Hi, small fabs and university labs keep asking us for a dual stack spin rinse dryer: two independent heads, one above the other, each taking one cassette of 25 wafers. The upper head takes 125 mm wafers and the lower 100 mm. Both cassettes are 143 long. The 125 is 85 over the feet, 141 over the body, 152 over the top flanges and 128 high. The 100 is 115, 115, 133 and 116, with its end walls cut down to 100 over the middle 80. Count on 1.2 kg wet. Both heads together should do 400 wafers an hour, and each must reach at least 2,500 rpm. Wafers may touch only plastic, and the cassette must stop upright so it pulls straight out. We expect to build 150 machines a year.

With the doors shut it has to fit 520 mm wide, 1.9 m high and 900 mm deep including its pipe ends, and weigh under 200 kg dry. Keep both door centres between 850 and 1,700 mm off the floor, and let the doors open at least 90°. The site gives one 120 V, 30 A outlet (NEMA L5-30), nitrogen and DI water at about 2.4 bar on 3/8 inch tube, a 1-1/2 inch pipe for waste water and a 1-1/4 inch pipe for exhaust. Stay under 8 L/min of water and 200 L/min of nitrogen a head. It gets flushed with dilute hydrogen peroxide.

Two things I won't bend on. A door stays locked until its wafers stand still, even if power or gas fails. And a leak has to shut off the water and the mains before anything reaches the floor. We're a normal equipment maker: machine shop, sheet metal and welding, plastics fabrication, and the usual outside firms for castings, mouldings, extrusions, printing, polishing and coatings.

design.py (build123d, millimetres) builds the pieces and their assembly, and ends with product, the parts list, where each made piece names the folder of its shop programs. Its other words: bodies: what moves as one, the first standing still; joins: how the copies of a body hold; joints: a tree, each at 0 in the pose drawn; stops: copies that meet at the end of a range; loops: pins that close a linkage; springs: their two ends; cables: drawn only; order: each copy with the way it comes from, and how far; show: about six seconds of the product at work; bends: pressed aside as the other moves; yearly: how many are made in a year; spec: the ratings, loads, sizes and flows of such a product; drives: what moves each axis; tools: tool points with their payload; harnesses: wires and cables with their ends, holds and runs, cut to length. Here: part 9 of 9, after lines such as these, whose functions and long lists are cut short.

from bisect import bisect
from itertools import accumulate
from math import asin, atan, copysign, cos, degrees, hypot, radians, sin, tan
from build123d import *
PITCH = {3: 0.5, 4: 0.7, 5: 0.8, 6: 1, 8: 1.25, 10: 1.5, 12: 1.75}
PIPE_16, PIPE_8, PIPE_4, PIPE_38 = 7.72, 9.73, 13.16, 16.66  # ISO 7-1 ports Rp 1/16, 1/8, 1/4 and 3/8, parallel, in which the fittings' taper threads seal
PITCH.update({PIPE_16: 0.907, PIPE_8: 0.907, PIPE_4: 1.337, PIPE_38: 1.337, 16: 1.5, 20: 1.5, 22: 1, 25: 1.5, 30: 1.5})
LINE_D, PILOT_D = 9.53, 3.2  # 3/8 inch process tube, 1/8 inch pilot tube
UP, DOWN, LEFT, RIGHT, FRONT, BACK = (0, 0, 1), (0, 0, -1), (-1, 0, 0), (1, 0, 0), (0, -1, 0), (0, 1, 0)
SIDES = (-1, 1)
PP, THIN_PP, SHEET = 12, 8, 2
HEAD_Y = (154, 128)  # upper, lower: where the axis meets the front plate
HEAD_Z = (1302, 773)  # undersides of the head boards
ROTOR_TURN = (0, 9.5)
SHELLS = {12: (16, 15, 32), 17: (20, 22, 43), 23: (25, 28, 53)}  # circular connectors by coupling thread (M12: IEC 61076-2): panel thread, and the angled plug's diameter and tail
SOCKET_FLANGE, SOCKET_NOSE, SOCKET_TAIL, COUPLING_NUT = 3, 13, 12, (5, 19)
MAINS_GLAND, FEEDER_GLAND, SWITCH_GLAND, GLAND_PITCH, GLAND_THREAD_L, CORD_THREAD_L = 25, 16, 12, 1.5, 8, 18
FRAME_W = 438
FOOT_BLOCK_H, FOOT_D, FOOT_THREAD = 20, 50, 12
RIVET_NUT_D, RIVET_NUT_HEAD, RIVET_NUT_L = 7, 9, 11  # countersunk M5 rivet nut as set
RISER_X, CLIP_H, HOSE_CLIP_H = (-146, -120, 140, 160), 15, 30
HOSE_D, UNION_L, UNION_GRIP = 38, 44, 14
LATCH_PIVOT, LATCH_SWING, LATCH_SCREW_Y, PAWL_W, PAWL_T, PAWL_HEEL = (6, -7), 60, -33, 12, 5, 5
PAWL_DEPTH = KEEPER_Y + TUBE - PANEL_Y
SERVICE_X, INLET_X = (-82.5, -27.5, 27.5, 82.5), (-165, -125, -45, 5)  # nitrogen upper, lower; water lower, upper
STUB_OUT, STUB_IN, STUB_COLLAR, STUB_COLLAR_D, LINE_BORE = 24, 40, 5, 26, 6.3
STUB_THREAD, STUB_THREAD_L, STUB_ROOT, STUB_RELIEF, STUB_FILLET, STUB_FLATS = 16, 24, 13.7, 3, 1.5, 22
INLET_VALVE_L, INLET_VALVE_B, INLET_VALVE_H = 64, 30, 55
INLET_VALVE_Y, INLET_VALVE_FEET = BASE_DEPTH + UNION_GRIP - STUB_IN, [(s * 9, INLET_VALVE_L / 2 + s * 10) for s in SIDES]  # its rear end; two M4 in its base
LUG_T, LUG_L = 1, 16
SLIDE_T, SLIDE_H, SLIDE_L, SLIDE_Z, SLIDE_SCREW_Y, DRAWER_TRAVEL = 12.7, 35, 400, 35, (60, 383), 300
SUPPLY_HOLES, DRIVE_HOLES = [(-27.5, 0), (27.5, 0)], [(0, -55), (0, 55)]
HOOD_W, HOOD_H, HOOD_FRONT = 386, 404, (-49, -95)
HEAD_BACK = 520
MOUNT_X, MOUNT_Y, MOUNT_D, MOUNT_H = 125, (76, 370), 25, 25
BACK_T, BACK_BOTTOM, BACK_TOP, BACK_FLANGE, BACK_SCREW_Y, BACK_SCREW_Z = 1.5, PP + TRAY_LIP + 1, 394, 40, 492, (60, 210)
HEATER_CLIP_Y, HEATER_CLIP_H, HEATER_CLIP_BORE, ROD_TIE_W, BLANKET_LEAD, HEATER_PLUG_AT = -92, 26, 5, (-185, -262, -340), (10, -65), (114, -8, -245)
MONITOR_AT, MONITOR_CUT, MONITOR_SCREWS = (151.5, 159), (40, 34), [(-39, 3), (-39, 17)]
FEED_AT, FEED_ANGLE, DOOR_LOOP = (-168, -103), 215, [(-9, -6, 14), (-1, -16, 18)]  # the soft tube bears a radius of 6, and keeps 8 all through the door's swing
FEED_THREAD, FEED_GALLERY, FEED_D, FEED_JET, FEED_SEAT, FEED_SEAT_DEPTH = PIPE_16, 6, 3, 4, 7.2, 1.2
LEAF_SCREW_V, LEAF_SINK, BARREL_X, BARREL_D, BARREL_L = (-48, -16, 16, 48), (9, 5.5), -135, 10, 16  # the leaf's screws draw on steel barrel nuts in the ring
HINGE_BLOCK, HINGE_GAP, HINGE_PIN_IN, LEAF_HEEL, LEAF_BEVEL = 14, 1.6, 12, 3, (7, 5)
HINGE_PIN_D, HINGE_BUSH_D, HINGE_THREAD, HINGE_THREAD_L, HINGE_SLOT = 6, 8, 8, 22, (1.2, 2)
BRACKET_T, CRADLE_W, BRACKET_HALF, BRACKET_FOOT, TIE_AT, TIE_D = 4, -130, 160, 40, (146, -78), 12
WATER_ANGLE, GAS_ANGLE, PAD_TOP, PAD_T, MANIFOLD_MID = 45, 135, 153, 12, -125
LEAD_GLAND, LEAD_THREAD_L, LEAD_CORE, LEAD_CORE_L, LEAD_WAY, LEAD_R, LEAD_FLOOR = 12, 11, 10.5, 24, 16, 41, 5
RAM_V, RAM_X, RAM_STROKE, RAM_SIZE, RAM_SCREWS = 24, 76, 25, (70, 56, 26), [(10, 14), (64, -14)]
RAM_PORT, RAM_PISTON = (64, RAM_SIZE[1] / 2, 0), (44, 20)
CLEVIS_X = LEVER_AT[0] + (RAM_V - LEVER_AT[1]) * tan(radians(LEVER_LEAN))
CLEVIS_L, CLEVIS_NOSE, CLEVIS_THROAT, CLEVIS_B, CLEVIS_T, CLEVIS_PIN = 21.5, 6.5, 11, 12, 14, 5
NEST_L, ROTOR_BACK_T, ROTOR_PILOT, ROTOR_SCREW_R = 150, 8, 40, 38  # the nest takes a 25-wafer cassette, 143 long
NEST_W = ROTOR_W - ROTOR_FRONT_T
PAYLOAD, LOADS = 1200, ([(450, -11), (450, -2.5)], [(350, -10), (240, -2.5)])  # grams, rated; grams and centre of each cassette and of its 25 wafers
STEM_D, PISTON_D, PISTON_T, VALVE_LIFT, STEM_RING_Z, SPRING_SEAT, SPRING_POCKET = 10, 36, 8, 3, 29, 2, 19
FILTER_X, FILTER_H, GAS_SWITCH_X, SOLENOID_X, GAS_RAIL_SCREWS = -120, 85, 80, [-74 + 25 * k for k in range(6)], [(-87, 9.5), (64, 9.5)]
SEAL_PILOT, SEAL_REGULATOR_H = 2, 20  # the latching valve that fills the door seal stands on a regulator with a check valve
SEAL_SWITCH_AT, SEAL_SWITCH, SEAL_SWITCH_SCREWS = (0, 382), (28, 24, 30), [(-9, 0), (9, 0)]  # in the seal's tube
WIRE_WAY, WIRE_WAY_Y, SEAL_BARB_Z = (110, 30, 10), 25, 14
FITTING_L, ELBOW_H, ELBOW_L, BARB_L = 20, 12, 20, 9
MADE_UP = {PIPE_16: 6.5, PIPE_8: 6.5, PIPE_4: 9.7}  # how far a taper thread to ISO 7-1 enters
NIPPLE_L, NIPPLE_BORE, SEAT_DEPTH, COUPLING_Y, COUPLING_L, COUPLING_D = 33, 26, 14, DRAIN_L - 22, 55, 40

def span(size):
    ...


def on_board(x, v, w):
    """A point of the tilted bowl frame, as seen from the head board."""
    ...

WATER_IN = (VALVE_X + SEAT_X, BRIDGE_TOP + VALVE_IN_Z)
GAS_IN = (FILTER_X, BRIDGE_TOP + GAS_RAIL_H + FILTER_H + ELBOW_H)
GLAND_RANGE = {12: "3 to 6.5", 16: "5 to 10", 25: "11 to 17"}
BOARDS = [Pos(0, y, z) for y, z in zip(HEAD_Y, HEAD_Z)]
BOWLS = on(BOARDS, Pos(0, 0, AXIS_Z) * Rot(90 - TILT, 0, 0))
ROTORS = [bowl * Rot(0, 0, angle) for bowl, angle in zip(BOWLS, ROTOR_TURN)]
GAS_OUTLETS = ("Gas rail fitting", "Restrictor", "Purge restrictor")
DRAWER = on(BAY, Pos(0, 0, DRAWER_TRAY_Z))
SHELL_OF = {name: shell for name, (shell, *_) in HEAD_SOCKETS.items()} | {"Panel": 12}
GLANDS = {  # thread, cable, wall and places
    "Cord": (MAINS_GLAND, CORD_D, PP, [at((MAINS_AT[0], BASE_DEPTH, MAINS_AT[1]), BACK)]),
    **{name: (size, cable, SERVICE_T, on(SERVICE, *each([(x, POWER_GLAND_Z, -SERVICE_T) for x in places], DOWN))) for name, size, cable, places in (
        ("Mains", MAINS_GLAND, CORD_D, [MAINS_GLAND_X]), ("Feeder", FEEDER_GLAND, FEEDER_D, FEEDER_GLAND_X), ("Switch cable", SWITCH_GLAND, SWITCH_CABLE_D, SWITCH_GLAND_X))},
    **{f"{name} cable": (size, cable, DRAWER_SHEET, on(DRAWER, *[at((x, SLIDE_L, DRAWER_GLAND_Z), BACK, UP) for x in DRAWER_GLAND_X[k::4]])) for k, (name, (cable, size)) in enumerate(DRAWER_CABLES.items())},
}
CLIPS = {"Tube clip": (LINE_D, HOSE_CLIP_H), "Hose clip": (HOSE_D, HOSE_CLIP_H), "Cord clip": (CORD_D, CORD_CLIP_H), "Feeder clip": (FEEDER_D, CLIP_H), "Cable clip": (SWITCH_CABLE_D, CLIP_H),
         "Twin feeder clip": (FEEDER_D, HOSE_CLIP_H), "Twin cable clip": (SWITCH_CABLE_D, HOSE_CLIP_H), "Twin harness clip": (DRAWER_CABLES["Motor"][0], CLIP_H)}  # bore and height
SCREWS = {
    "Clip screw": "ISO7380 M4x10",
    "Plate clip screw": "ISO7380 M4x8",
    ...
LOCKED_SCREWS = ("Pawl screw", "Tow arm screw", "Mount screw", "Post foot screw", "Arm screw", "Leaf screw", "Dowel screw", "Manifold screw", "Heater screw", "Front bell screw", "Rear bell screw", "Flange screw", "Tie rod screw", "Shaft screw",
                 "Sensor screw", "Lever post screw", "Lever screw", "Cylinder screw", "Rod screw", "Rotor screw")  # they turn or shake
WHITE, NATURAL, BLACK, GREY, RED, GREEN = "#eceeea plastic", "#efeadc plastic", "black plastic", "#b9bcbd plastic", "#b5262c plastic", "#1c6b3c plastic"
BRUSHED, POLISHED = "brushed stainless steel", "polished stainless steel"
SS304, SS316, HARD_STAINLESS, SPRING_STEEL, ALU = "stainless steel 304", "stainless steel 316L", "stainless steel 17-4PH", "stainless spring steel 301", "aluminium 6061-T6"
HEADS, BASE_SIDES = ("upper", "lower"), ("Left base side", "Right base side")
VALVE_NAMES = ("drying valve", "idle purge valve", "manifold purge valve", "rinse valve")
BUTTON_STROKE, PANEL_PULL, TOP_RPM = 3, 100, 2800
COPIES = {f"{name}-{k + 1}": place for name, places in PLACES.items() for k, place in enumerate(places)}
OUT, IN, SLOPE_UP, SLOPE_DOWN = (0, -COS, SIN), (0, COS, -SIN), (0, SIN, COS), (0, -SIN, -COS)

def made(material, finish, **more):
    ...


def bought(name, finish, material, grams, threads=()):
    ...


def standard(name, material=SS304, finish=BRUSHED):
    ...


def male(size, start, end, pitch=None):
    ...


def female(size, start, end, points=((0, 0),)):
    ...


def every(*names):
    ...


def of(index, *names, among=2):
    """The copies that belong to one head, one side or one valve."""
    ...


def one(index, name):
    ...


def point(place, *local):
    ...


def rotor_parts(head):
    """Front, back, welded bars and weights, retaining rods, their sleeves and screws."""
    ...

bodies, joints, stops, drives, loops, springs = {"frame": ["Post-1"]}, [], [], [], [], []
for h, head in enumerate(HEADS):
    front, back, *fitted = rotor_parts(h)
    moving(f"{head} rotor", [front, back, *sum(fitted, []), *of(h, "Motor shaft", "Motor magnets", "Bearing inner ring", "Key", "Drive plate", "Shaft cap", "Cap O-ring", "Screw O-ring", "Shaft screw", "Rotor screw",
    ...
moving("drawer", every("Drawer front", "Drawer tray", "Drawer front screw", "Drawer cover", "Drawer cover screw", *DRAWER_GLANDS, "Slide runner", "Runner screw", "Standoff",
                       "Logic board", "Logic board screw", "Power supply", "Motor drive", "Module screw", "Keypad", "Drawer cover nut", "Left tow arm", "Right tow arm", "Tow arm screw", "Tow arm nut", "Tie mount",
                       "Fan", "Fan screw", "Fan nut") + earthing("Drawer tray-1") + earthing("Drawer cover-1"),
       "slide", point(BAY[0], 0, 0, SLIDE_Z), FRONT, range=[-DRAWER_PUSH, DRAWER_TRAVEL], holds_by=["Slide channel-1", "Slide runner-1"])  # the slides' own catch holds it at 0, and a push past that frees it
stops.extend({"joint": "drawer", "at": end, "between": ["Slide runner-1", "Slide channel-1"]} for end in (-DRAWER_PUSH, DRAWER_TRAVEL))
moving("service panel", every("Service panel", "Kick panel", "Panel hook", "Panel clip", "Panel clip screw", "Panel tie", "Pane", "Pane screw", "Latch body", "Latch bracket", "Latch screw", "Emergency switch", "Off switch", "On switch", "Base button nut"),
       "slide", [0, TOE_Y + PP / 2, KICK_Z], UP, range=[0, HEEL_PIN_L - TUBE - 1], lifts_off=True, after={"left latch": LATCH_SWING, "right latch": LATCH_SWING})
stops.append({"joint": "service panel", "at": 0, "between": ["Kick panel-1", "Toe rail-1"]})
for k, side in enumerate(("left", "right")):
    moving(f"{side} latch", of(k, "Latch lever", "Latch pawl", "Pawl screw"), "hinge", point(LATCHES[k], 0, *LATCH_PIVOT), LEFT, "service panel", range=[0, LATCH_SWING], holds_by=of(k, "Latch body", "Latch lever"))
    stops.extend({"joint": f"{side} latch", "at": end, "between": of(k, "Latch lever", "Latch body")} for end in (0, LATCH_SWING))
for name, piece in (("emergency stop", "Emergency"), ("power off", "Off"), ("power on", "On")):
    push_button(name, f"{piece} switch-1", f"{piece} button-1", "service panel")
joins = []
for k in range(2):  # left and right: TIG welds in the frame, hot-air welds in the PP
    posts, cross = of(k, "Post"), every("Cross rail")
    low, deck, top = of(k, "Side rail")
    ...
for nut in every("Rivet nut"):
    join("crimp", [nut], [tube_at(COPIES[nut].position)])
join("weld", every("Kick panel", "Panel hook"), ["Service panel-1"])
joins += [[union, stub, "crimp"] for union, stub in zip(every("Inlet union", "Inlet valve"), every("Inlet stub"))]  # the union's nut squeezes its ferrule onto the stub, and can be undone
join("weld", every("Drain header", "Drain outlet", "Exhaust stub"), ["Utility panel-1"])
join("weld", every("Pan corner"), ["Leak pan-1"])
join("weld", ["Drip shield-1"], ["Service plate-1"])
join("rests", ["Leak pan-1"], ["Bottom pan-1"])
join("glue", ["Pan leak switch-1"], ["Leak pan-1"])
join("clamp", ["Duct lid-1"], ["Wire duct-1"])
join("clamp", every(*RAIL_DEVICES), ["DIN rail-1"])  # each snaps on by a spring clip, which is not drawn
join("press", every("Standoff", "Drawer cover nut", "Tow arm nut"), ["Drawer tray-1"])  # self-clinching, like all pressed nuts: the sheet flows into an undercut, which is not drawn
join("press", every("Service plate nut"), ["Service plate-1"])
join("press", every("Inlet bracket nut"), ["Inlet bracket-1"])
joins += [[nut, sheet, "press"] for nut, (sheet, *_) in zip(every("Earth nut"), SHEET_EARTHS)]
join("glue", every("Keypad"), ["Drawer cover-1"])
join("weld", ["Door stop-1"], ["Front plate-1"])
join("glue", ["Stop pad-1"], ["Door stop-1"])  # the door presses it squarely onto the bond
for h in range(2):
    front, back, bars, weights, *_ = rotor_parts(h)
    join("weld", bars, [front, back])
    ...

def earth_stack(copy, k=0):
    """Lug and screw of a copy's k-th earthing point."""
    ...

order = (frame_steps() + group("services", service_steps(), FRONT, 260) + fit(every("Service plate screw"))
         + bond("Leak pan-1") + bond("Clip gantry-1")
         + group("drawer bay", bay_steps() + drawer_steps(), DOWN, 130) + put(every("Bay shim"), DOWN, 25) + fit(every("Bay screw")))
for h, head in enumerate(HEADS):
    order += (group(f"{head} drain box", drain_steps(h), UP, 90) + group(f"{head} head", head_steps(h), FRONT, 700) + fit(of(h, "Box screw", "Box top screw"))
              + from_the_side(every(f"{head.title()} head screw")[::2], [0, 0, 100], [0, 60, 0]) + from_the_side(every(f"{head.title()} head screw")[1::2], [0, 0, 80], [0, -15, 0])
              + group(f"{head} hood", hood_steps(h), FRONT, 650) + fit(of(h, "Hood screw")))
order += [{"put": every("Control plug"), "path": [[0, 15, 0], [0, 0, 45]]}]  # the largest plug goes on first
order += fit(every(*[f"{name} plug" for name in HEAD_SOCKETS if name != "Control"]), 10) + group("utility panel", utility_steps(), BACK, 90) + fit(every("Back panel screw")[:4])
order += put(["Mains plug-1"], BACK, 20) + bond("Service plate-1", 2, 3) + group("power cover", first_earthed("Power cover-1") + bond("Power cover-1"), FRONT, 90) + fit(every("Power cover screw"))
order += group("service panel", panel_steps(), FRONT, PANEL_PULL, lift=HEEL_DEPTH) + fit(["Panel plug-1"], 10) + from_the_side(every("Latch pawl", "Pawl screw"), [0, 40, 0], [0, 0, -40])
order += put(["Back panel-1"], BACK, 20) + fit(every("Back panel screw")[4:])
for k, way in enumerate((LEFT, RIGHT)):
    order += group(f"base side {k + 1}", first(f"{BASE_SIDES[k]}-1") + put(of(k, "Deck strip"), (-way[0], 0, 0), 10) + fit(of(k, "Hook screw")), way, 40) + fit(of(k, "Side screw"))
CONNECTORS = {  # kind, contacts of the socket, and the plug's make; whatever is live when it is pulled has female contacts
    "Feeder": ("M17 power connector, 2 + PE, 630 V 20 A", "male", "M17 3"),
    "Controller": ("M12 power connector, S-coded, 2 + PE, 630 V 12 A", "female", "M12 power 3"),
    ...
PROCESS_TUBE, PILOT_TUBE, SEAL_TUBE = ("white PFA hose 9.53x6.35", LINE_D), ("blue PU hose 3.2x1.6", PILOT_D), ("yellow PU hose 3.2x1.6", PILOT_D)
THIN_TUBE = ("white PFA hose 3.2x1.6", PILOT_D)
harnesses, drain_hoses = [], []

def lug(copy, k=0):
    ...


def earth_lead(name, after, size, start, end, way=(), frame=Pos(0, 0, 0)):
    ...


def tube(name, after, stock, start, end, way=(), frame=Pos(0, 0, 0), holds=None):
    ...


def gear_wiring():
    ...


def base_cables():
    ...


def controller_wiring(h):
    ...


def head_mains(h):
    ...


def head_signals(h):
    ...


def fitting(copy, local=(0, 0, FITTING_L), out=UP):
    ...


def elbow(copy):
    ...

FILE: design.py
def head_tubes(h):
    head, board, (gas, water), built, seated = HEADS[h].title(), BOARDS[h], of(h, "Valve elbow"), one(h, "Gas rail screw"), of(h, "Bridge screw")[-1]
    barb, (*_, door_tie, purge_tie) = lambda copy: fitting(copy, (0, 0, BARB_L)), of(h, "Bridge tie")
    # a loop in each tube lets the bowl float on its mounts
    tube(f"{head} spray tube", seated, PROCESS_TUBE, elbow(water), elbow(one(h, "Spray fitting")), [(44, 300, 296), (50, 254, 326)], board)
    tube(f"{head} drying tube", seated, PROCESS_TUBE, elbow(gas), elbow(one(h, "Heater elbow")), [(-8, 306, 300), (-36, 268, 332)], board)
    tube(f"{head} labyrinth tube", seated, THIN_TUBE, barb(one(h, "Purge orifice")), barb(one(h, "Purge barb")), [(98, 455, 318), (62, 420, 312), (47, 378, 266), purge_tie, (40, 285, 275)], board)
    for valve, source, inlet in zip(VALVE_NAMES, of(h, *GAS_OUTLETS), of(h, "Valve fitting", "Check valve")):
        tube(f"{head} {valve} feed", built, PROCESS_TUBE, fitting(source), fitting(inlet))
    *pilots, seal = [fitting(copy, (0, -15, 8), FRONT) for copy in of(h, "Solenoid", "Seal valve")]
    for valve, pilot, inlet in zip(VALVE_NAMES, pilots[:2] + pilots[3:], of(h, "Pilot barb")):
        tube(f"{head} {valve} pilot", built, PILOT_TUBE, pilot, barb(inlet))
    tube(f"{head} positioner tube", seated, PILOT_TUBE, pilots[2], barb(one(h, "Cylinder barb")), [(14, 436, 258), (50, 436, 226), (115, 440, 222)], board)
    ahead, behind = (fitting(one(h, "Seal pressure switch"), (0, s * (SEAL_SWITCH[1] / 2 + BARB_L), SEAL_BARB_Z), (0, s, 0)) for s in SIDES)
    tube(f"{head} seal valve tube", built, SEAL_TUBE, seal, behind)
    x, v = FEED_AT
    holds = {"rod": {"tie": one(h, "Tie rod"), "at": point(BOWLS[h], -TIE_AT[0], TIE_AT[1] + (TIE_D + PILOT_D) / 2, sum(ROD_TIE_W[:2]) / 2), "along": OUT},
             "plate": {"by": one(h, "Feed grommet"), "at": point(BOWLS[h], x, v, -5), "along": OUT}}
    loop = [on_board(x + a, v + b, w) for a, b, w in DOOR_LOOP]
    tube(f"{head} door tube", one(h, "Hinge nut"), SEAL_TUBE, ahead, fitting(one(h, "Feed fitting"), (0, 0, 0), DOWN),
         [door_tie, (-36, 306, 248), (-112, 296, 190), (-142, 270, 112), "rod", (-168, 125, 122), (*on_board(x, v, -30), OUT), "plate", (*on_board(x, v, 2), OUT), *loop], board, holds)

def supply_tubes(h):
    """From the inlets, through the regulators, up behind the tower; and the drain hose down."""
    head, rear, after = HEADS[h].title(), HEAD_Y[h] + HEAD_BACK, "Back panel screw-1"
    for medium, k, regulator, (x, z), end in (("gas", h, one(h, "Gas regulator"), GAS_IN, elbow(one(h, "Filter elbow"))), ("water", 3 - h, one(1 - h, "Water regulator"), WATER_IN, fitting(of(h, "Check valve")[1]))):
        inlet, z = fitting(every("Inlet union", "Inlet valve")[k], (0, 0, UNION_L if k < 2 else INLET_VALVE_L)), HEAD_Z[h] + z
        tube(f"{head} {medium} inlet tube", after, PROCESS_TUBE, inlet, fitting(regulator, (0, -38, -35), FRONT), [f"Tube clip-{k + 11}"])
        tube(f"{head} {medium} gauge tube", "Gauge nut-1", THIN_TUBE, fitting(regulator, (0, 30, -14), BACK), fitting(f"Gauge-{k + 1}", (0, 0, -24), DOWN), [(SERVICE_X[k], 214, 544, UP)])
        rise = ([f"Tube clip-{k // 2 + 9}", (RISER_X[k], 732, 1300, UP), (x, rear + 58, z - 64, UP)], [(x, rear + 62, z - 60, UP)])[h]
        grip = {"back": {"by": one(h, "Line grommet"), "at": [x, rear - BACK_T / 2, z], "along": FRONT}} if medium == "water" else {}  # the gas tube's elbow stands right behind its grommet
        tube(f"{head} {medium} riser", after, PROCESS_TUBE, fitting(regulator, (0, 38, -35), BACK), end,
             [(SERVICE_X[k], 290, 580, BACK), (RISER_X[k], 620, 585, BACK), f"Tube clip-{k + 1}", f"Tube clip-{k + 5}", *rise, *(grip or [(x, rear + 4, z, FRONT)])], holds=grip)
    outlet, header = (point(COPIES[copy], 0, 0, NIPPLE_L) for copy in of(h, "Hose nipple")[1:])
    high, low, short = (point(COPIES[copy], 0, 0, HOSE_CLIP_H) for copy in every("Hose clip"))
    way = ([high, (113, 696, 850), (113, 696, 660), low], [short])[h]
    drain_hoses.append({"d": HOSE_D, "finish": "#e4ebee plastic", "through": [["frame", spot, DOWN] for spot in (outlet, *way, header)]})


for h in range(2):
    supply_tubes(h)
base_cables()
earth_lead("Drawer cover", earth_stack("Drawer tray-1")[1], 1.5, lug("Drawer tray-1", 4), lug("Drawer cover-1"), [(0, 85, 12, FRONT), (0, 58, 37, UP), (0, 85, 62, BACK)], DRAWER[0])
for wiring in (controller_wiring, head_mains, head_signals, head_tubes):
    for h in range(2):
        wiring(h)
gear_wiring()


# ---------------------------------------------------------------- pieces
def lock_nut(size):
    return bought(f"lock nut M{size} x 1.5, nickel-plated", "nickel", "brass C360", size // 4, [{**female(size, 0, 4)[0], "pitch": GLAND_PITCH}])


def connector_pieces(name):
    (kind, contacts, _), shell = CONNECTORS[name], SHELL_OF[name]
    thread, coupling = SHELLS[shell][0], male(shell, COUPLING_NUT[0], SOCKET_NOSE, pitch=1)
    return {f"{name} socket": bought(f"{kind}: panel socket, {contacts}, IP67", "nickel", "brass C360", shell ** 2 // 10, male(thread, 0, -SOCKET_TAIL) + coupling), f"{name} socket nut": lock_nut(thread),
            f"{name} plug": bought(f"{kind}: angled cable plug for the {contacts} socket, IP67", BLACK, "PA6 V0", shell ** 2 // 6, [{**coupling[0], "male": False}])}


def gland_pieces(name):
    size, _, wall, _ = GLANDS[name]
    length, screened = CORD_THREAD_L if wall == PP else GLAND_THREAD_L, name in ("Sensor cable", "Motor cable")
    title = f"{'EMC ' * screened}cable gland M{size} x 1.5 x {length}, for cables of {GLAND_RANGE[size]}"
    return {f"{name} gland": bought(title, *(("nickel", "brass C360", size) if screened else (GREY, "PA6", size // 2)), male(size, 0, -length, GLAND_PITCH)), f"{name} gland nut": lock_nut(size)}


pieces = {
    **{piece: entry for name in CONNECTORS for piece, entry in connector_pieces(name).items()},
    **{piece: entry for name in GLANDS for piece, entry in gland_pieces(name).items()},
    **{name: standard(designation + " with locking patch" * (name in LOCKED_SCREWS)) for name, designation in SCREWS.items()},
    # frame
    "Post": made(SS304, BRUSHED),
    "Post cap": made(SS304, BRUSHED),
    "Foot block": made(SS304, BRUSHED, threads=female(FOOT_THREAD, 0, FOOT_BLOCK_H)),
    "Side rail": made(SS304, BRUSHED),
    "Bay rail": made(SS304, BRUSHED),
    "Toe nose": made(SS304, BRUSHED),
    "Deck nose": made(SS304, BRUSHED),
    "Cross rail": made(SS304, BRUSHED),
    "Keeper rail": made(SS304, BRUSHED),
    "Toe rail": made(SS304, BRUSHED),
    "Heel pin": standard("ISO2338 4x32"),
    "Clip rail": made(SS304, BRUSHED),
    "Tube clip": bought("snap-in pipe clip 9.5, M4 foot", NATURAL, "PP", 5, female(4, 0, 8.5)),
    "Hose clip": bought("snap-in pipe clip 38, M4 foot", NATURAL, "PP", 6, female(4, 0, 8.5)),
    **{name: bought(f"snap-in cable clip {CLIPS[name][0]}, M4 socket", BLACK, "PA6", 3, female(4, 0, 8.5)) for name in list(CLIPS)[2:5]},
    **{name: bought(f"snap-in twin cable clip {CLIPS[name][0]}, M4 socket", BLACK, "PA6", 6, female(4, 0, 8.5)) for name in list(CLIPS)[5:]},
    "Levelling foot": bought("levelling foot 50, M12 x 88", BRUSHED, SS304, 230, male(FOOT_THREAD, 22, 110)),
    "Anchor foot": bought("levelling foot 50 with anchor lug, M12 x 88", BRUSHED, SS304, 260, male(FOOT_THREAD, 22, 110)),
    "Foot nut": standard("ISO4035 M12"),
    "Rivet nut": {**bought("countersunk blind rivet nut M5", BRUSHED, SS304, 2, female(5, 0, -RIVET_NUT_L)), "set": True},
    # base
    "Left base side": made("PP", WHITE),
    "Right base side": made("PP", WHITE),
    "Deck strip": made("PP", WHITE),
    "Bottom pan": made("PP", WHITE),
    "Deck": made("PP", WHITE),
    "Ledge screw": standard(SCREWS["Ledge screw"], "PVDF", WHITE),
    "Back panel": made("PP", WHITE),
    "Utility panel": made("PP", WHITE),
    "Inlet stub": made("PVDF", NATURAL, threads=male(STUB_THREAD, -STUB_RELIEF, -STUB_THREAD_L)),
    "Inlet union": bought("PFA compression union 3/8, with gripping ferrules", NATURAL, "PFA", 16),
    "Inlet valve": bought("PFA diaphragm solenoid valve for water, normally closed, 24 V 7 W, 3/8 compression ports", NATURAL, "PFA", 170,
                          [{"male": False, "d": 4, "pitch": PITCH[4], "from": [x, -INLET_VALVE_B / 2, z], "to": [x, 10 - INLET_VALVE_B / 2, z]} for x, z in INLET_VALVE_FEET]),
    "Inlet nut": standard("ISO4035 M16x1.5"),
    "Inlet bracket": made(SS304, BRUSHED),
    "Inlet bracket nut": standard("CLINCH M5", HARD_STAINLESS),
    "Inlet bracket washer": bought("wide washer ISO 7093 M5", BRUSHED, SS304, 1.5),
    "Mains plug": bought("locking mains plug NEMA L5-30P, 120 V 30 A", BLACK, "PA6 V0", 130),
    "Earth nut": standard("CLINCH M4", HARD_STAINLESS),
    "Earth screw": bought("button head screw M4 x 6 with captive toothed lock washer", BRUSHED, SS316, 1.3, male(4, 0, LUG_T - 6)),
    "Earth lug": bought("crimp ring lug M4 for 6 mm2, tinned", "tin", "copper", 1.9),
    "Small earth lug": bought("crimp ring lug M4 for 1 to 2.5 mm2, tinned", "tin", "copper", 1.4),
    "Drain header": made("PP", WHITE),
    "Drain outlet": made("PP", WHITE),
    "Exhaust stub": made("PP", WHITE),
    "Leak pan": made(SS304, BRUSHED),
    "Pan corner": made(SS304, BRUSHED),
    "Pan leak switch": bought("self-adhesive leak float switch, normally closed, opens at 4 mm, 24 V 1 A", GREY, "PVC", 30),
    "Service plate": made(SS304, BRUSHED),
    "Drip shield": made(SS304, BRUSHED),
    "Service plate nut": standard("CLINCH M4", HARD_STAINLESS),
    "Gas regulator": bought("panel pressure regulator for nitrogen, 0 to 4 bar, 3/8 tube ports", BLACK, SS316, 380, male(22, 0, 12)),
    "Water regulator": bought("PTFE panel pressure regulator for water, 0 to 4 bar, 3/8 tube ports", NATURAL, "PTFE", 230, male(22, 0, 12)),
    "Regulator nut": bought("panel nut M22 x 1", BLACK, "PA6", 2, female(22, 0, 4)),
    "Gauge": bought("pressure gauge 50, 0 to 4 bar, with isolating diaphragm", BRUSHED, SS316, 110, male(16, 0, -14)),
    "Gauge nut": standard("ISO4035 M16x1.5"),
    "DIN rail": bought("top hat rail 35 x 7.5 x 350", "zinc steel", "galvanised steel DX51D", 122),
    "Isolator": bought("isolator, 2 poles, 120 V 32 A, rail clip", GREY, "PA6 V0", 170),
    "Contactor": bought("contactor 120 V 32 A, coil 24 V 3 W, with two auxiliary contacts, rail clip", GREY, "PA6 V0", 230),
    "Breaker": bought("residual current circuit breaker 120 V 15 A, rail clip", GREY, "PA6 V0", 120),
    "Control breaker": bought("circuit breaker 120 V 2 A, rail clip", GREY, "PA6 V0", 110),
    "Control supply": bought("isolating power supply, 120 V to 24 V 24 W, limited to 1 A, rail clip", GREY, "PA6 V0", 120),
    "Mains terminals": bought("three-tier terminal block, 32 A, rail clip", GREY, "PA6 V0", 45),
    "Control terminals": bought("three-tier terminal block, 32 A, rail clip", GREY, "PA6 V0", 45),
    "Wire duct": bought("slotted wiring duct 25 x 50, 335 long", GREY, "PVC", 55),
    "Duct lid": bought("clip-on lid for wiring duct 25, 335 long", GREY, "PVC", 18),
    "End clamp": bought("end clamp for top hat rail", GREY, "PA6 V0", 10),
    "Power cover": made(SS304, BRUSHED),
    # service panel
    "Service panel": made("PP", WHITE),
    "Kick panel": made("PP", WHITE),
    "Panel hook": made("PP", WHITE),
    "Panel clip": bought("cable clamp, P-clip 6, for M3", NATURAL, "PA6", 1),
    "Panel tie": bought("cable tie mount 19 x 19, with ear for M3", NATURAL, "PA6", 2),
    "Pane": made("acrylic", "#45484a plastic"),
    "Latch body": bought("flush lever latch 36 x 86 with trigger", WHITE, "PA6-GF30", 30, female(4, -18, -8, [(0, LATCH_SCREW_Y)])),
    "Latch lever": bought("flush lever latch 36 x 86 with trigger", WHITE, "PA6-GF30", 14, female(4, -PAWL_DEPTH, 10 - PAWL_DEPTH, [(0, LATCH_PIVOT[0])])),
    "Latch pawl": made(SS304, BRUSHED),
    "Latch bracket": bought("mounting bracket for flush lever latch", BRUSHED, SS304, 9),
    "Emergency switch": bought("emergency stop button 22 mm, twist release, normally closed, 120 V 6 A", WHITE, "PA6", 35, male(22, 0, -22)),
    "Emergency button": bought("emergency stop button 22 mm, twist release, normally closed, 120 V 6 A", RED, "PA6", 12),
    "Off switch": bought("push button 22 mm, momentary, normally closed, 120 V 3 A", WHITE, "PA6", 25, male(22, 0, -22)),
    "Off button": bought("push button 22 mm, momentary, normally closed, 120 V 3 A", RED, "PA6", 3),
    "On switch": bought("push button 22 mm, momentary, normally open, 120 V 3 A", WHITE, "PA6", 25, male(22, 0, -22)),
    "On button": bought("push button 22 mm, momentary, normally open, 120 V 3 A", GREEN, "PA6", 3),
    "Base button nut": bought("panel nut M22 x 1", BLACK, "PA6", 2, female(22, 0, 4)),
    # drawer
    "Bay floor": made("PP", WHITE),
    "Bay side": made("PP", WHITE),
    "Slide wall": made("PP", WHITE),
    "Bay cheek": made("PP", WHITE),
    "Bay shim": standard("ISO7089 M5"),
    "Slide channel": bought("push-to-open drawer slide 400, travel 300", "zinc steel", "steel DC01", 230, female(4, 0, 4.9, [(0, y) for y in SLIDE_SCREW_Y])),
    "Slide runner": bought("push-to-open drawer slide 400, travel 300", "zinc steel", "steel DC01", 140, female(4, SLIDE_T, SLIDE_T - 6, [(0, y) for y in SLIDE_SCREW_Y])),
    "Drawer front": made("PP", WHITE),
    "Drawer tray": made(SS304, BRUSHED),
    "Drawer cover": made(SS304, BRUSHED),
    **dict.fromkeys(("Tie mount", "Tray tie", "Back tie", "Front tie", "Bridge tie", "Rail tie"), bought("self-adhesive cable tie mount 19 x 19", NATURAL, "PA6", 2)),
    "Energy chain": {**bought("one-piece energy chain band, walls 1.5, 28 x 10 inside, R40, 15 ribs of 20, with end pieces", BLACK, "PA6", 45), "flexible": True},
    "Tie plate": bought("cable tie plate, four teeth", BLACK, "PA6-GF30", 2),
    "Tow arm nut": standard("CLINCH M4", HARD_STAINLESS),
    "Standoff": standard("STANDOFF M3x8", HARD_STAINLESS),
    "Drawer cover nut": standard("CLINCH M3", HARD_STAINLESS),
    "Logic board": made("FR4", GREEN),
    "Power supply": bought("enclosed power supply, 120 V to 24 V 50 W", "aluminium", ALU, 230, female(3, 0, 6, SUPPLY_HOLES)),
    "Motor drive": bought("brushless speed controller, 120 V 5 A, with braking resistor, power-off dynamic brake, speed output and standstill relay", "black anodised aluminium", ALU, 600, female(3, 0, 6, DRIVE_HOLES)),
    "Fan": bought("axial fan 40 x 40 x 10, 24 V 1.2 W, 12 m3/h", BLACK, "PBT-GF30 V0", 16),
    "Fan nut": standard("ISO10511 M3"),
    "Keypad": bought("self-adhesive keypad with display and beeper, 5 V 1 W", GREY, "PC", 110),
    # heads: board, hood, back
    "Head board": made("PP", WHITE),
    "Post bush": made(SS304, BRUSHED),
    "Mount bush": made(SS304, BRUSHED),
    "Drip tray": made(SS304, BRUSHED),
    "Tray corner": made(SS304, BRUSHED),
    "Overflow baffle": made(SS304, BRUSHED),
    "Upper hood side": made("PP", WHITE),
    "Lower hood side": made("PP", WHITE),
    "Upper hood top": made("PP", WHITE),
    "Lower hood top": made("PP", WHITE),
    "Head back": made(SS304, BRUSHED),
    "Line grommet": bought("grommet 9.5 x 16", "black rubber", "rubber EPDM", 1),
    "Strip riser": made("PP", WHITE),
    "Relay block": made(ALU, "anodised aluminium"),
    "Tray leak switch": bought("self-adhesive leak float switch, normally closed, opens at 4 mm, 24 V 1 A", GREY, "PVC", 30),
    "Terminal strip": bought("feed-through terminal strip, pluggable on both sides, pitch 3.81, 11 + 10 + 12 ways, 8 A", GREY, "PA6 V0", 90),
    "Power strip": bought("finger-safe terminal strip, 6 ways with two push-in clamps each, ways 2 to 4 and 5 to 6 bridged, 250 V 20 A", GREY, "PA6 V0", 45),
    "Fuse holder": bought("sealed panel fuse holder 5 x 20, 250 V 10 A, with slow fuse 6.3 A", BLACK, "PBT-GF30 V0", 12, male(16, 0, -SOCKET_TAIL)),
    "Fuse holder nut": lock_nut(16),
    "Splash cover": made(SS304, BRUSHED),
    "Heater relay": bought("dual solid state relay, finger-safe, 24 V input, 120 V 10 A", BLACK, "PBT-GF30 V0", 95),
    "Shock mount": bought("rubber shock mount 25 x 25, M6 stud and socket", "#5a3524 rubber", "rubber NR", 28, male(6, MOUNT_H, MOUNT_H + 14) + female(6, 0, 10)),
    "Mount nut": standard("ISO7040 M6"),
    # heads: front plate
    "Front plate": made(SS304, BRUSHED),
    "Hinge bar": made(SS304, BRUSHED),
    "Door stop": made(SS304, BRUSHED),
    "Stop pad": made("rubber PU", "#b9bcbd rubber"),  # 80 Shore A
    "Plate arm": made(SS304, BRUSHED),
    "Arm post": made(SS304, BRUSHED),
    "Heater lamp": bought("LED panel lamp 8 mm, 24 V 0.3 W, amber", "#b8862b plastic", "PC", 3, male(8, 0, -12, pitch=0.75)),
    "Power lamp": bought("LED panel lamp 8 mm, 24 V 0.3 W, red", "#c8485e plastic", "PC", 3, male(8, 0, -12, pitch=0.75)),
    "Door lamp": bought("LED panel lamp 8 mm, 24 V 0.3 W, green", "#1f8a45 plastic", "PC", 3, male(8, 0, -12, pitch=0.75)),
    "Spare lamp": bought("LED panel lamp 8 mm, 24 V 0.3 W, smoked", "#17181b plastic", "PC", 3, male(8, 0, -12, pitch=0.75)),
    "Lamp nut": standard("ISO4035 M8x0.75"),
    "Start switch": bought("flush push button 22 mm, momentary, normally open, 120 V 3 A", WHITE, "PA6", 22, male(22, 0, -22)),
    "Upper start button": bought("flush push button 22 mm, momentary, normally open, 120 V 3 A", "#a9bfbb plastic", "PA6", 3),
    "Lower start button": bought("flush push button 22 mm, momentary, normally open, 120 V 3 A", GREEN, "PA6", 3),
    "Stop switch": bought("flush push button 22 mm, momentary, normally open, 120 V 3 A", WHITE, "PA6", 22, male(22, 0, -22)),
    "Stop button": bought("flush push button 22 mm, momentary, normally open, 120 V 3 A", "#d9cdcd plastic", "PA6", 3),
    "Head button nut": bought("panel nut M22 x 1", BLACK, "PA6", 2, female(22, 0, 4)),
    "Monitor": bought("resistivity monitor 24 V 2 W", BLACK, "ABS V0", 120, female(3, 0, 5, MONITOR_SCREWS)),
    "Monitor lens": bought("resistivity monitor 24 V 2 W", "#4d0d16 plastic", "acrylic", 2),
    "Monitor dial": bought("resistivity monitor 24 V 2 W", "aluminium", ALU, 5),
    "Monitor switch": bought("resistivity monitor 24 V 2 W", WHITE, "ABS", 1),
    "Feed grommet": bought("grommet 3.2 x 6, for a 10 mm wall", "black rubber", "rubber EPDM", 0.5),
    "Reed switch": bought("self-adhesive reed switch 24 V 0.5 A", BLACK, "ABS", 3),
    "Door bumper": standard("FOOT 10x3", "rubber", "black rubber"),
    # heads: door
    "Door ring": made("PP", WHITE),
    "Door window": made("acrylic", "clear"),
    "Door seal": made("rubber EPDM", "black rubber"),  # peroxide cured, 40 Shore A
    "Seal base": made("rubber EPDM", "black rubber"),  # peroxide cured, 70 Shore A
    "Feed O-ring": standard("ORING 4x1.5", "rubber FKM", "black rubber"),
    "Feed fitting": bought("flush push-in fitting R 1/16 for 1/8 tube, with PTFE thread sealant", NATURAL, "PVDF", 1, male(FEED_THREAD, 0, MADE_UP[FEED_THREAD])),
    "Door magnet": bought("countersunk neodymium ring magnet 10 x 3, for M3, epoxy coated", BLACK, "NdFeB", 1.4),
    "Hinge leaf": made(SS304, BRUSHED),
    "Barrel nut": bought("barrel nut M5, 10 x 15", BRUSHED, SS304, 7, female(5, *span(BARREL_D))),
    "Hinge bush": bought("flanged plain bush 6 x 8 x 12", NATURAL, "acetal (POM)", 0.4),
    "Top hinge block": made(SS304, BRUSHED),
    "Bottom hinge block": made(SS304, BRUSHED, threads=[{"male": False, "d": HINGE_THREAD, "pitch": PITCH[HINGE_THREAD], "from": [0, -HINGE_BLOCK / 2, 0], "to": [0, HINGE_BLOCK / 2, 0]}]),
    "Hinge dowel": bought("hardened dowel pin ISO 8734, 6 x 26", BRUSHED, "stainless steel 420", 5),
    "Hinge pin": made(HARD_STAINLESS, BRUSHED, threads=male(HINGE_THREAD, 0, -HINGE_THREAD_L)),
    "Hinge nut": standard("ISO4035 M8"),
    "Door handle": made(SS304, POLISHED),
    # heads: bowl
    "Bowl shell": made(SS316, POLISHED),
    "Bowl ring": made(SS316, POLISHED),
    "Bowl back": made(SS316, POLISHED),
    "Bowl hub": made(SS316, POLISHED),
    "Drain tube": made(SS316, POLISHED),
    "Bowl cradle": made(SS316, POLISHED),
    "Purge barb": bought("barb fitting M5 for 1/8 tube", BRUSHED, SS316, 2, male(5, 0, -4)),
    "Manifold pad": made(SS316, POLISHED),
    "Manifold gasket": made("silicone", "white rubber"),
    "Water manifold": made("PVDF", NATURAL),
    "Nozzle": bought("PVDF full cone spray nozzle M8, 1.3 L/min at 2 bar", NATURAL, "PVDF", 2, male(8, 0, -7)),
    "Water plug": bought("PVDF plug R 1/4", NATURAL, "PVDF", 3, male(PIPE_4, 0, -7)),
    "Spray fitting": bought("PFA tube elbow 3/8 x R 1/4", NATURAL, "PFA", 15, male(PIPE_4, 0, -MADE_UP[PIPE_4])),
    "Gas manifold": made(SS316, POLISHED),
    "Gas plug": bought("stainless plug R 3/8", BRUSHED, SS316, 22, male(PIPE_38, 0, -7)),
    "Gas sensor": bought("screw-in thermistor probe, NTC 10k, 5 V, 3 x 55, R 3/8", BRUSHED, SS316, 28, male(PIPE_38, 0, -7)),
    "Heater body": made(SS316, POLISHED),
    "Heater O-ring": standard("ORING 9x1.5", "rubber FKM", "black rubber"),
    "Heater cartridge": bought("screw-in cartridge heater 120 V 375 W, R 3/8, neck unheated for 35, with thermal fuse", BRUSHED, SS316, 140, male(PIPE_38, 0, -10)),
    "Heater thermostat": bought("disc thermostat 95 C, 120 V 10 A, on a pipe clip", BRUSHED, SS304, 12),
    "Heater elbow": bought("stainless tube elbow 3/8 x R 1/8", BRUSHED, SS316, 50, male(PIPE_8, 0, -MADE_UP[PIPE_8])),
    "Heater pressure switch": bought("pressure switch 0.7 bar, 120 V 5 A, R 1/8", BLACK, SS316, 50, male(PIPE_8, 0, -MADE_UP[PIPE_8])),
    "Switched blanket": bought("silicone heater blanket 152 x 197, 120 V 290 W, with thermostat and cut-out", "#b5482e rubber", "silicone", 85),
    "Plain blanket": bought("silicone heater blanket 152 x 197, 120 V 290 W, with cut-out", "#b5482e rubber", "silicone", 75),
    "Bowl tie": bought("aluminium cable tie mount 19 x 19, for bonding with epoxy, with ETFE tie", "aluminium", ALU, 3),
    "Wire eye": bought("stainless pipe clip 36, with a silicone-lined eye for wires", BRUSHED, SS304, 4),
    # heads: motor
    "Front bell": made(ALU, "anodised aluminium"),
    "Motor tube": made(ALU, "#1668a8 paint"),
    "Rear bell": made(ALU, "anodised aluminium"),
    "Motor gland": bought(f"cable gland M12 x 1.5 x {GLAND_THREAD_L}, for cables of {GLAND_RANGE[LEAD_GLAND]}", GREY, "PA6", 6, male(LEAD_GLAND, 0, -GLAND_THREAD_L, GLAND_PITCH)),
    "Motor bracket": made(SS304, BRUSHED),
    "Tie rod": made(SS304, BRUSHED),
    "Motor stator": bought("frameless brushless motor 110 x 80, 160 V 375 W, 2800 rpm, with Hall sensors", "copper", "electrical steel M400-50A", 2700),
    "Motor magnets": bought("frameless brushless motor 110 x 80, 160 V 375 W, 2800 rpm, with Hall sensors", "blackened steel", "mild steel S235", 950),
    "Motor shaft": made(HARD_STAINLESS, BRUSHED),
    "Bearing outer ring": {"bought": "BEARING 6205"},
    "Bearing inner ring": {"bought": "BEARING 6205"},
    "Fluid seal": bought("magnetic fluid shaft seal 25 x 47 x 10", BRUSHED, "stainless steel 430", 85),
    "Seal circlip": {**bought("internal circlip DIN 472, 47 x 1.75", BRUSHED, SPRING_STEEL, 6), "flexible": True},
    "Wave washer": {**bought("wave washer for a 52 bearing, 44 x 51 x 0.5, free height 3.5, 100 N at 2", BRUSHED, SPRING_STEEL, 2), "flexible": True},
    "Key": bought("parallel key DIN 6885 A 6 x 6 x 20", BRUSHED, SS316, 5),
    "Drive plate": made(SS316, POLISHED),
    "Shaft cap": made(SS316, POLISHED),
    "Cap O-ring": standard("ORING 30x2", "rubber FKM", "black rubber"),
    "Screw O-ring": standard("ORING 10x1.5", "rubber FKM", "black rubber"),
    # heads: positioner
    "Cam": made("aluminium 7075-T6", "hard anodised aluminium"),
    "Speed disc": made(SS304, BRUSHED),
    "Shaft washer": standard("ISO7089 M12"),
    "Shaft nut": standard("ISO7040 M12"),
    "Sensor post": made(ALU, "anodised aluminium"),
    "Speed sensor": bought("slotted optical sensor 24 V 0.3 W", BLACK, "PBT-GF30", 8),
    "Positioner lever": made("bronze CuSn12", "bronze"),
    "Lever post": made(SS304, BRUSHED),
    "Lever washer": bought("wide washer ISO 7093 M5", BRUSHED, SS304, 1.5),
    "Follower stud": bought("stud cam follower 16 x 11, M6", "steel", "bearing steel 100Cr6", 7, male(6, -8, -16)),
    "Follower nut": standard("ISO4035 M6 with locking patch"),
    "Follower roller": bought("stud cam follower 16 x 11, M6", "steel", "bearing steel 100Cr6", 12),
    "Positioner cylinder": bought("flat single-acting pneumatic cylinder, oval piston of size 32, stroke 25, spring return", "anodised aluminium", ALU, 230, [{"male": False, "d": 5, "pitch": PITCH[5], "from": RAM_PORT, "to": [RAM_PORT[0], RAM_PORT[1] - 8, 0]}]),
    "Positioner rod": bought("flat single-acting pneumatic cylinder, oval piston of size 32, stroke 25, spring return", "chrome", SS304, 50, [{"male": True, "d": 6, "pitch": PITCH[6], "from": [CLEVIS_X + CLEVIS_L - RAM_X, 0, 0], "to": [CLEVIS_X + CLEVIS_L - RAM_X - 8, 0, 0]}]),
    "Cylinder barb": bought("barb fitting M5 for 1/8 tube", BRUSHED, SS316, 2, male(5, 0, -4)),
    "Clevis": made(SS304, BRUSHED),
    "Clevis pin": bought("grooved clevis pin 5 x 14", BRUSHED, SS304, 3),
    "Clevis clip": {**standard("DIN6799 4", SPRING_STEEL), "flexible": True},
    # rotors
    "Rotor ring": made(SS316, POLISHED),
    "Rotor face": made(SS316, POLISHED),
    "Balance weight": made(SS316, POLISHED),
    "Upper rotor back": made(SS316, POLISHED),
    "Lower rotor back": made(SS316, POLISHED),
    "Rotor rail": made(SS316, POLISHED),
    "Side rod": made(SS316, POLISHED),
    "Retaining rod": made(SS316, POLISHED),
    "Rod sleeve": made("PTFE", WHITE),
    # heads: valves
    "Valve bridge": made(SS304, BRUSHED),
    "Bridge nut": standard("CLINCH M5", HARD_STAINLESS),
    "Gas rail nut": standard("CLINCH M4", HARD_STAINLESS),
    "Edge grommet": bought("oblong grommet 110 x 30, for 2 mm sheet", "black rubber", "rubber EPDM", 3),
    "Valve body": made("PVDF", NATURAL),
    "Valve diaphragm": made("rubber FKM", "black rubber"),
    "Valve cylinder": made("PVDF", NATURAL),
    "Valve piston": made("PTFE", WHITE),
    "Seat O-ring": standard("ORING 5x1.5", "rubber FKM", "black rubber"),
    "Stem O-ring": standard("ORING 7x1.5", "rubber FKM", "black rubber"),
    "Piston O-ring": standard("ORING 32x2", "rubber FKM", "black rubber"),
    "Valve spring": made(SPRING_STEEL, BRUSHED),
    "Valve cap": made("PVDF", NATURAL),
    "Valve fitting": bought("PFA tube fitting 3/8 x R 1/4", NATURAL, "PFA", 11, male(PIPE_4, 0, -8)),
    "Check valve": bought("PFA check valve 3/8 x R 1/4, opens at 0.07 bar", NATURAL, "PFA", 13, male(PIPE_4, 0, -8)),
    "Valve elbow": bought("PFA tube elbow 3/8 x R 1/4", NATURAL, "PFA", 15, male(PIPE_4, 0, -MADE_UP[PIPE_4])),
    "Pilot barb": bought("barb fitting M5 x 8 for 1/8 tube", BRUSHED, SS316, 3, male(5, 0, -8)),
    "Gas rail": made(SS316, POLISHED),
    "Gas rail plug": bought("stainless plug R 1/4", BRUSHED, SS316, 14, male(PIPE_4, 0, -7)),
    "Gas rail fitting": bought("PFA tube fitting 3/8 x R 1/4", NATURAL, "PFA", 11, male(PIPE_4, 0, -8)),
    "Restrictor": bought("PFA orifice fitting 0.6, 3/8 x R 1/4", NATURAL, "PFA", 12, male(PIPE_4, 0, -8)),
    "Purge restrictor": bought("PFA orifice fitting 2.5, 3/8 x R 1/4", NATURAL, "PFA", 12, male(PIPE_4, 0, -8)),
    "Seal regulator": bought("preset in-line pressure reducer for nitrogen, 1.4 bar, with check valve, M5", BRUSHED, SS316, 30, male(5, 0, -5) + female(5, SEAL_REGULATOR_H, SEAL_REGULATOR_H - 7)),
    "Seal valve": bought("3/2 latching solenoid valve, two coils 24 V 1 W, with hand release, M5 stud", BRUSHED, SS304, 50, male(5, 0, -5)),
    "Seal pressure switch": bought("in-line pressure switch 1 bar, 24 V 1 A, barbs for 1/8 tube", BLACK, "PBT-GF30", 25, female(3, 0, 6, SEAL_SWITCH_SCREWS)),
    "Purge orifice": bought("orifice barb fitting 0.5, M5 for 1/8 tube", BRUSHED, SS316, 2, male(5, 0, -4)),
    "Solenoid": bought("3/2 solenoid pilot valve 24 V 1 W, M5 stud", BRUSHED, SS304, 45, male(5, 0, -5)),
    "Supply pressure switch": bought("pressure switch 1.4 bar, 24 V 1 A, R 1/8", BLACK, SS316, 50, male(PIPE_8, 0, -MADE_UP[PIPE_8])),
    "Gas filter": bought("in-line gas filter cartridge 0.05 um, R 1/4", NATURAL, "PP", 70, male(PIPE_4, 0, -6) + female(PIPE_8, FILTER_H, FILTER_H - 7)),
    "Filter elbow": bought("PFA tube elbow 3/8 x R 1/8", NATURAL, "PFA", 14, male(PIPE_8, 0, -MADE_UP[PIPE_8])),
    # heads: drain
    "Drain box": made("PP", WHITE),
    "Box nut": standard("CLINCH M4", HARD_STAINLESS),
    "Lid gasket": made("silicone", "white rubber"),
    "Drain lid": made("PP", WHITE),
    "Drain screen": made("PP", WHITE),
    "Probe cup": made("PP", WHITE),
    "Probe": bought("resistivity cell R 3/8, 5 V 0.01 W", BLACK, "titanium grade 2", 60, male(PIPE_38, 0, -THIN_PP)),
    "Hose nipple": made("PP", WHITE),
    "Hose cuff": bought("rubber end cuff of the drain hose, 31 x 40 x 30", "white rubber", "rubber EPDM", 17),
    "Cuff clamp": bought("worm drive hose clip 32 to 50", BRUSHED, SS304, 18),
    "Drain coupling": bought("rubber hose 31 x 40 x 55", "black rubber", "rubber EPDM", 30),
    "Hose clamp": bought("worm drive hose clip 32 to 50", BRUSHED, SS304, 18),
    # what carries the cables
    "Clip gantry": made(SS304, BRUSHED),
    "Left tow arm": made(SS304, BRUSHED),
    "Right tow arm": made(SS304, BRUSHED),
}


def flows(h):
    """Through the valves; from the spray manifold across the bowl to the drain; from the heater into the bowl."""
    mouth = lambda copy, depth=15: point(COPIES[copy], 0, 0, depth)
    nose = lambda copy: point(COPIES[copy], 0, ELBOW_L - 4, ELBOW_H)
    gas, water = of(h, "Valve elbow")
    valves = [{"of": medium, "bar": bar, "in": mouth(inlet), "out": nose(outlet), "open": {f"{HEADS[h]} {valve}": VALVE_LIFT}, "shut": {f"{HEADS[h]} {valve}": 0}, "bore": 6}
              for medium, bar, inlet, outlet, valve in (("water", 2, of(h, "Check valve")[1], water, "rinse valve"), ("nitrogen", 2.4, one(h, "Valve fitting"), gas, "drying valve"))]
    return valves + [{"of": "water", "bar": 0, "in": nose(one(h, "Spray fitting")), "out": mouth(of(h, "Hose nipple")[1], 28)},
                     {"of": "nitrogen", "bar": 1.7, "in": nose(one(h, "Heater elbow")), "out": point(BOWLS[h], 0, 125, MANIFOLD_MID)}]


product = {
    "name": "Dual stack spin rinse dryer",
    "yearly": 150,
    "pieces": {name: entry if "bought" in entry else {"folder": name.lower().replace(" ", "_"), **entry} for name, entry in pieces.items()},

    "bodies": bodies,
    "joins": joins,
    "joints": joints,
    "stops": stops,
    "loops": loops,
    "springs": springs,
    "bends": [[f"Valve diaphragm-{k // 2 + 1}", piston] for k, piston in enumerate(every("Valve piston"))] + [list(pair) for pair in zip(every("Energy chain"), every("Left tow arm", "Right tow arm"))],
    "drives": drives,
    "tools": [{"on": rotor_parts(h)[1], "at": point(ROTORS[h], 0, sum(grams * v for grams, v in LOADS[h]) / PAYLOAD, NEST_W - NEST_L / 2), "payload_kg": PAYLOAD / 1000} for h in range(2)],  # a wet cassette of 25 wafers
    "harnesses": sorted(harnesses, key=lambda loom: (not loom["name"].endswith("earth"), not loom["cables"])),  # earth leads, then cables and tubes, then looms of single wires
    "cables": drain_hoses,
    "order": order,
    "show": [
        {"move": {"upper door": 110, "lower door": 95}, "seconds": 1.2},
        {"move": {"upper door": 0, "lower door": 0}, "seconds": 1},
        {"move": {f"{head} start": BUTTON_STROKE for head in HEADS}, "seconds": 0.2},
        {"move": {f"{head} {name}": value for head in HEADS for name, value in (("start", 0), ("rinse valve", VALVE_LIFT))}, "seconds": 0.2},
        {"move": {f"{head} rotor": 360 for head in HEADS}, "seconds": 1.2, "steady": True},
        {"move": {f"{head} {name}": value for head in HEADS for name, value in (("rotor", 1440), ("rinse valve", 0), ("drying valve", VALVE_LIFT))}, "seconds": 1.5, "steady": True},
        {"move": {f"{head} {name}": value for head, angle in zip(HEADS, ROTOR_TURN) for name, value in (("rotor", 1800 - angle), ("drying valve", 0))}, "seconds": 0.9},
        {"move": {f"{head} positioner": RAM_STROKE for head in HEADS}, "seconds": 0.5},
        {"move": {"upper door": 110, "lower door": 95, "drawer": 200}, "seconds": 1.2},
    ],
    "spec": {
        "size": [FRAME_W + 2 * PP, None, HEAD_Z[0] + HOOD_H],
        "grams": 150000,
        "wafer": 125,
        "rpm": TOP_RPM,
        "volts": 120,
        "watts": 2800,
        "bar": 2.4,
        "range_c": [20, 80],
        "meets": ["DI water", "N2", "H2O2"],
        "wetted": every("Bowl shell", "Bowl ring", "Bowl back", "Bowl hub", "Drain tube", "Manifold pad", "Water manifold", "Gas manifold", "Heater body", "Door window", "Door seal", "Drive plate", "Shaft cap",
                        "Rotor ring", "Rotor face", "Balance weight", "Upper rotor back", "Lower rotor back", "Rotor rail", "Side rod", "Rod sleeve", "Valve body", "Valve piston", "Gas rail", "Inlet stub", "Drain box",
                        "Retaining rod", "Manifold gasket", "Valve diaphragm", "Lid gasket", "Drain lid", "Drain screen", "Probe cup", "Hose nipple", "Drain header", "Drain outlet", "Exhaust stub"),  # bought seals, nozzles, screws and fittings are wetted too
        "hot": {**dict.fromkeys(every("Heater cartridge"), 330), **dict.fromkeys(every("Switched blanket", "Plain blanket"), 70)},  # the cartridge's sheath; the cold gas keeps its head under 100
        "loads": [{"in": copy, "bar": 2.4} for copy in every("Water manifold", "Valve body", "Gas rail")] + [{"joint": f"{head} rotor", "newton_metres": 3.8} for head in HEADS],
        "work": [{"drive": f"{head} positioner", "by": "fluid", "out": f"{head} lever", "travel": 16.9, "newtons": 10000, "rated": 145} for head in HEADS],
        "flows": [flow for h in range(2) for flow in flows(h)],
        "mates": [[copy, "weld end 9.53", point(COPIES[copy], 0, 0, STUB_OUT), BACK] for copy in every("Inlet stub")],  # plain tube ends for compression unions; nothing is welded to them
    },
}
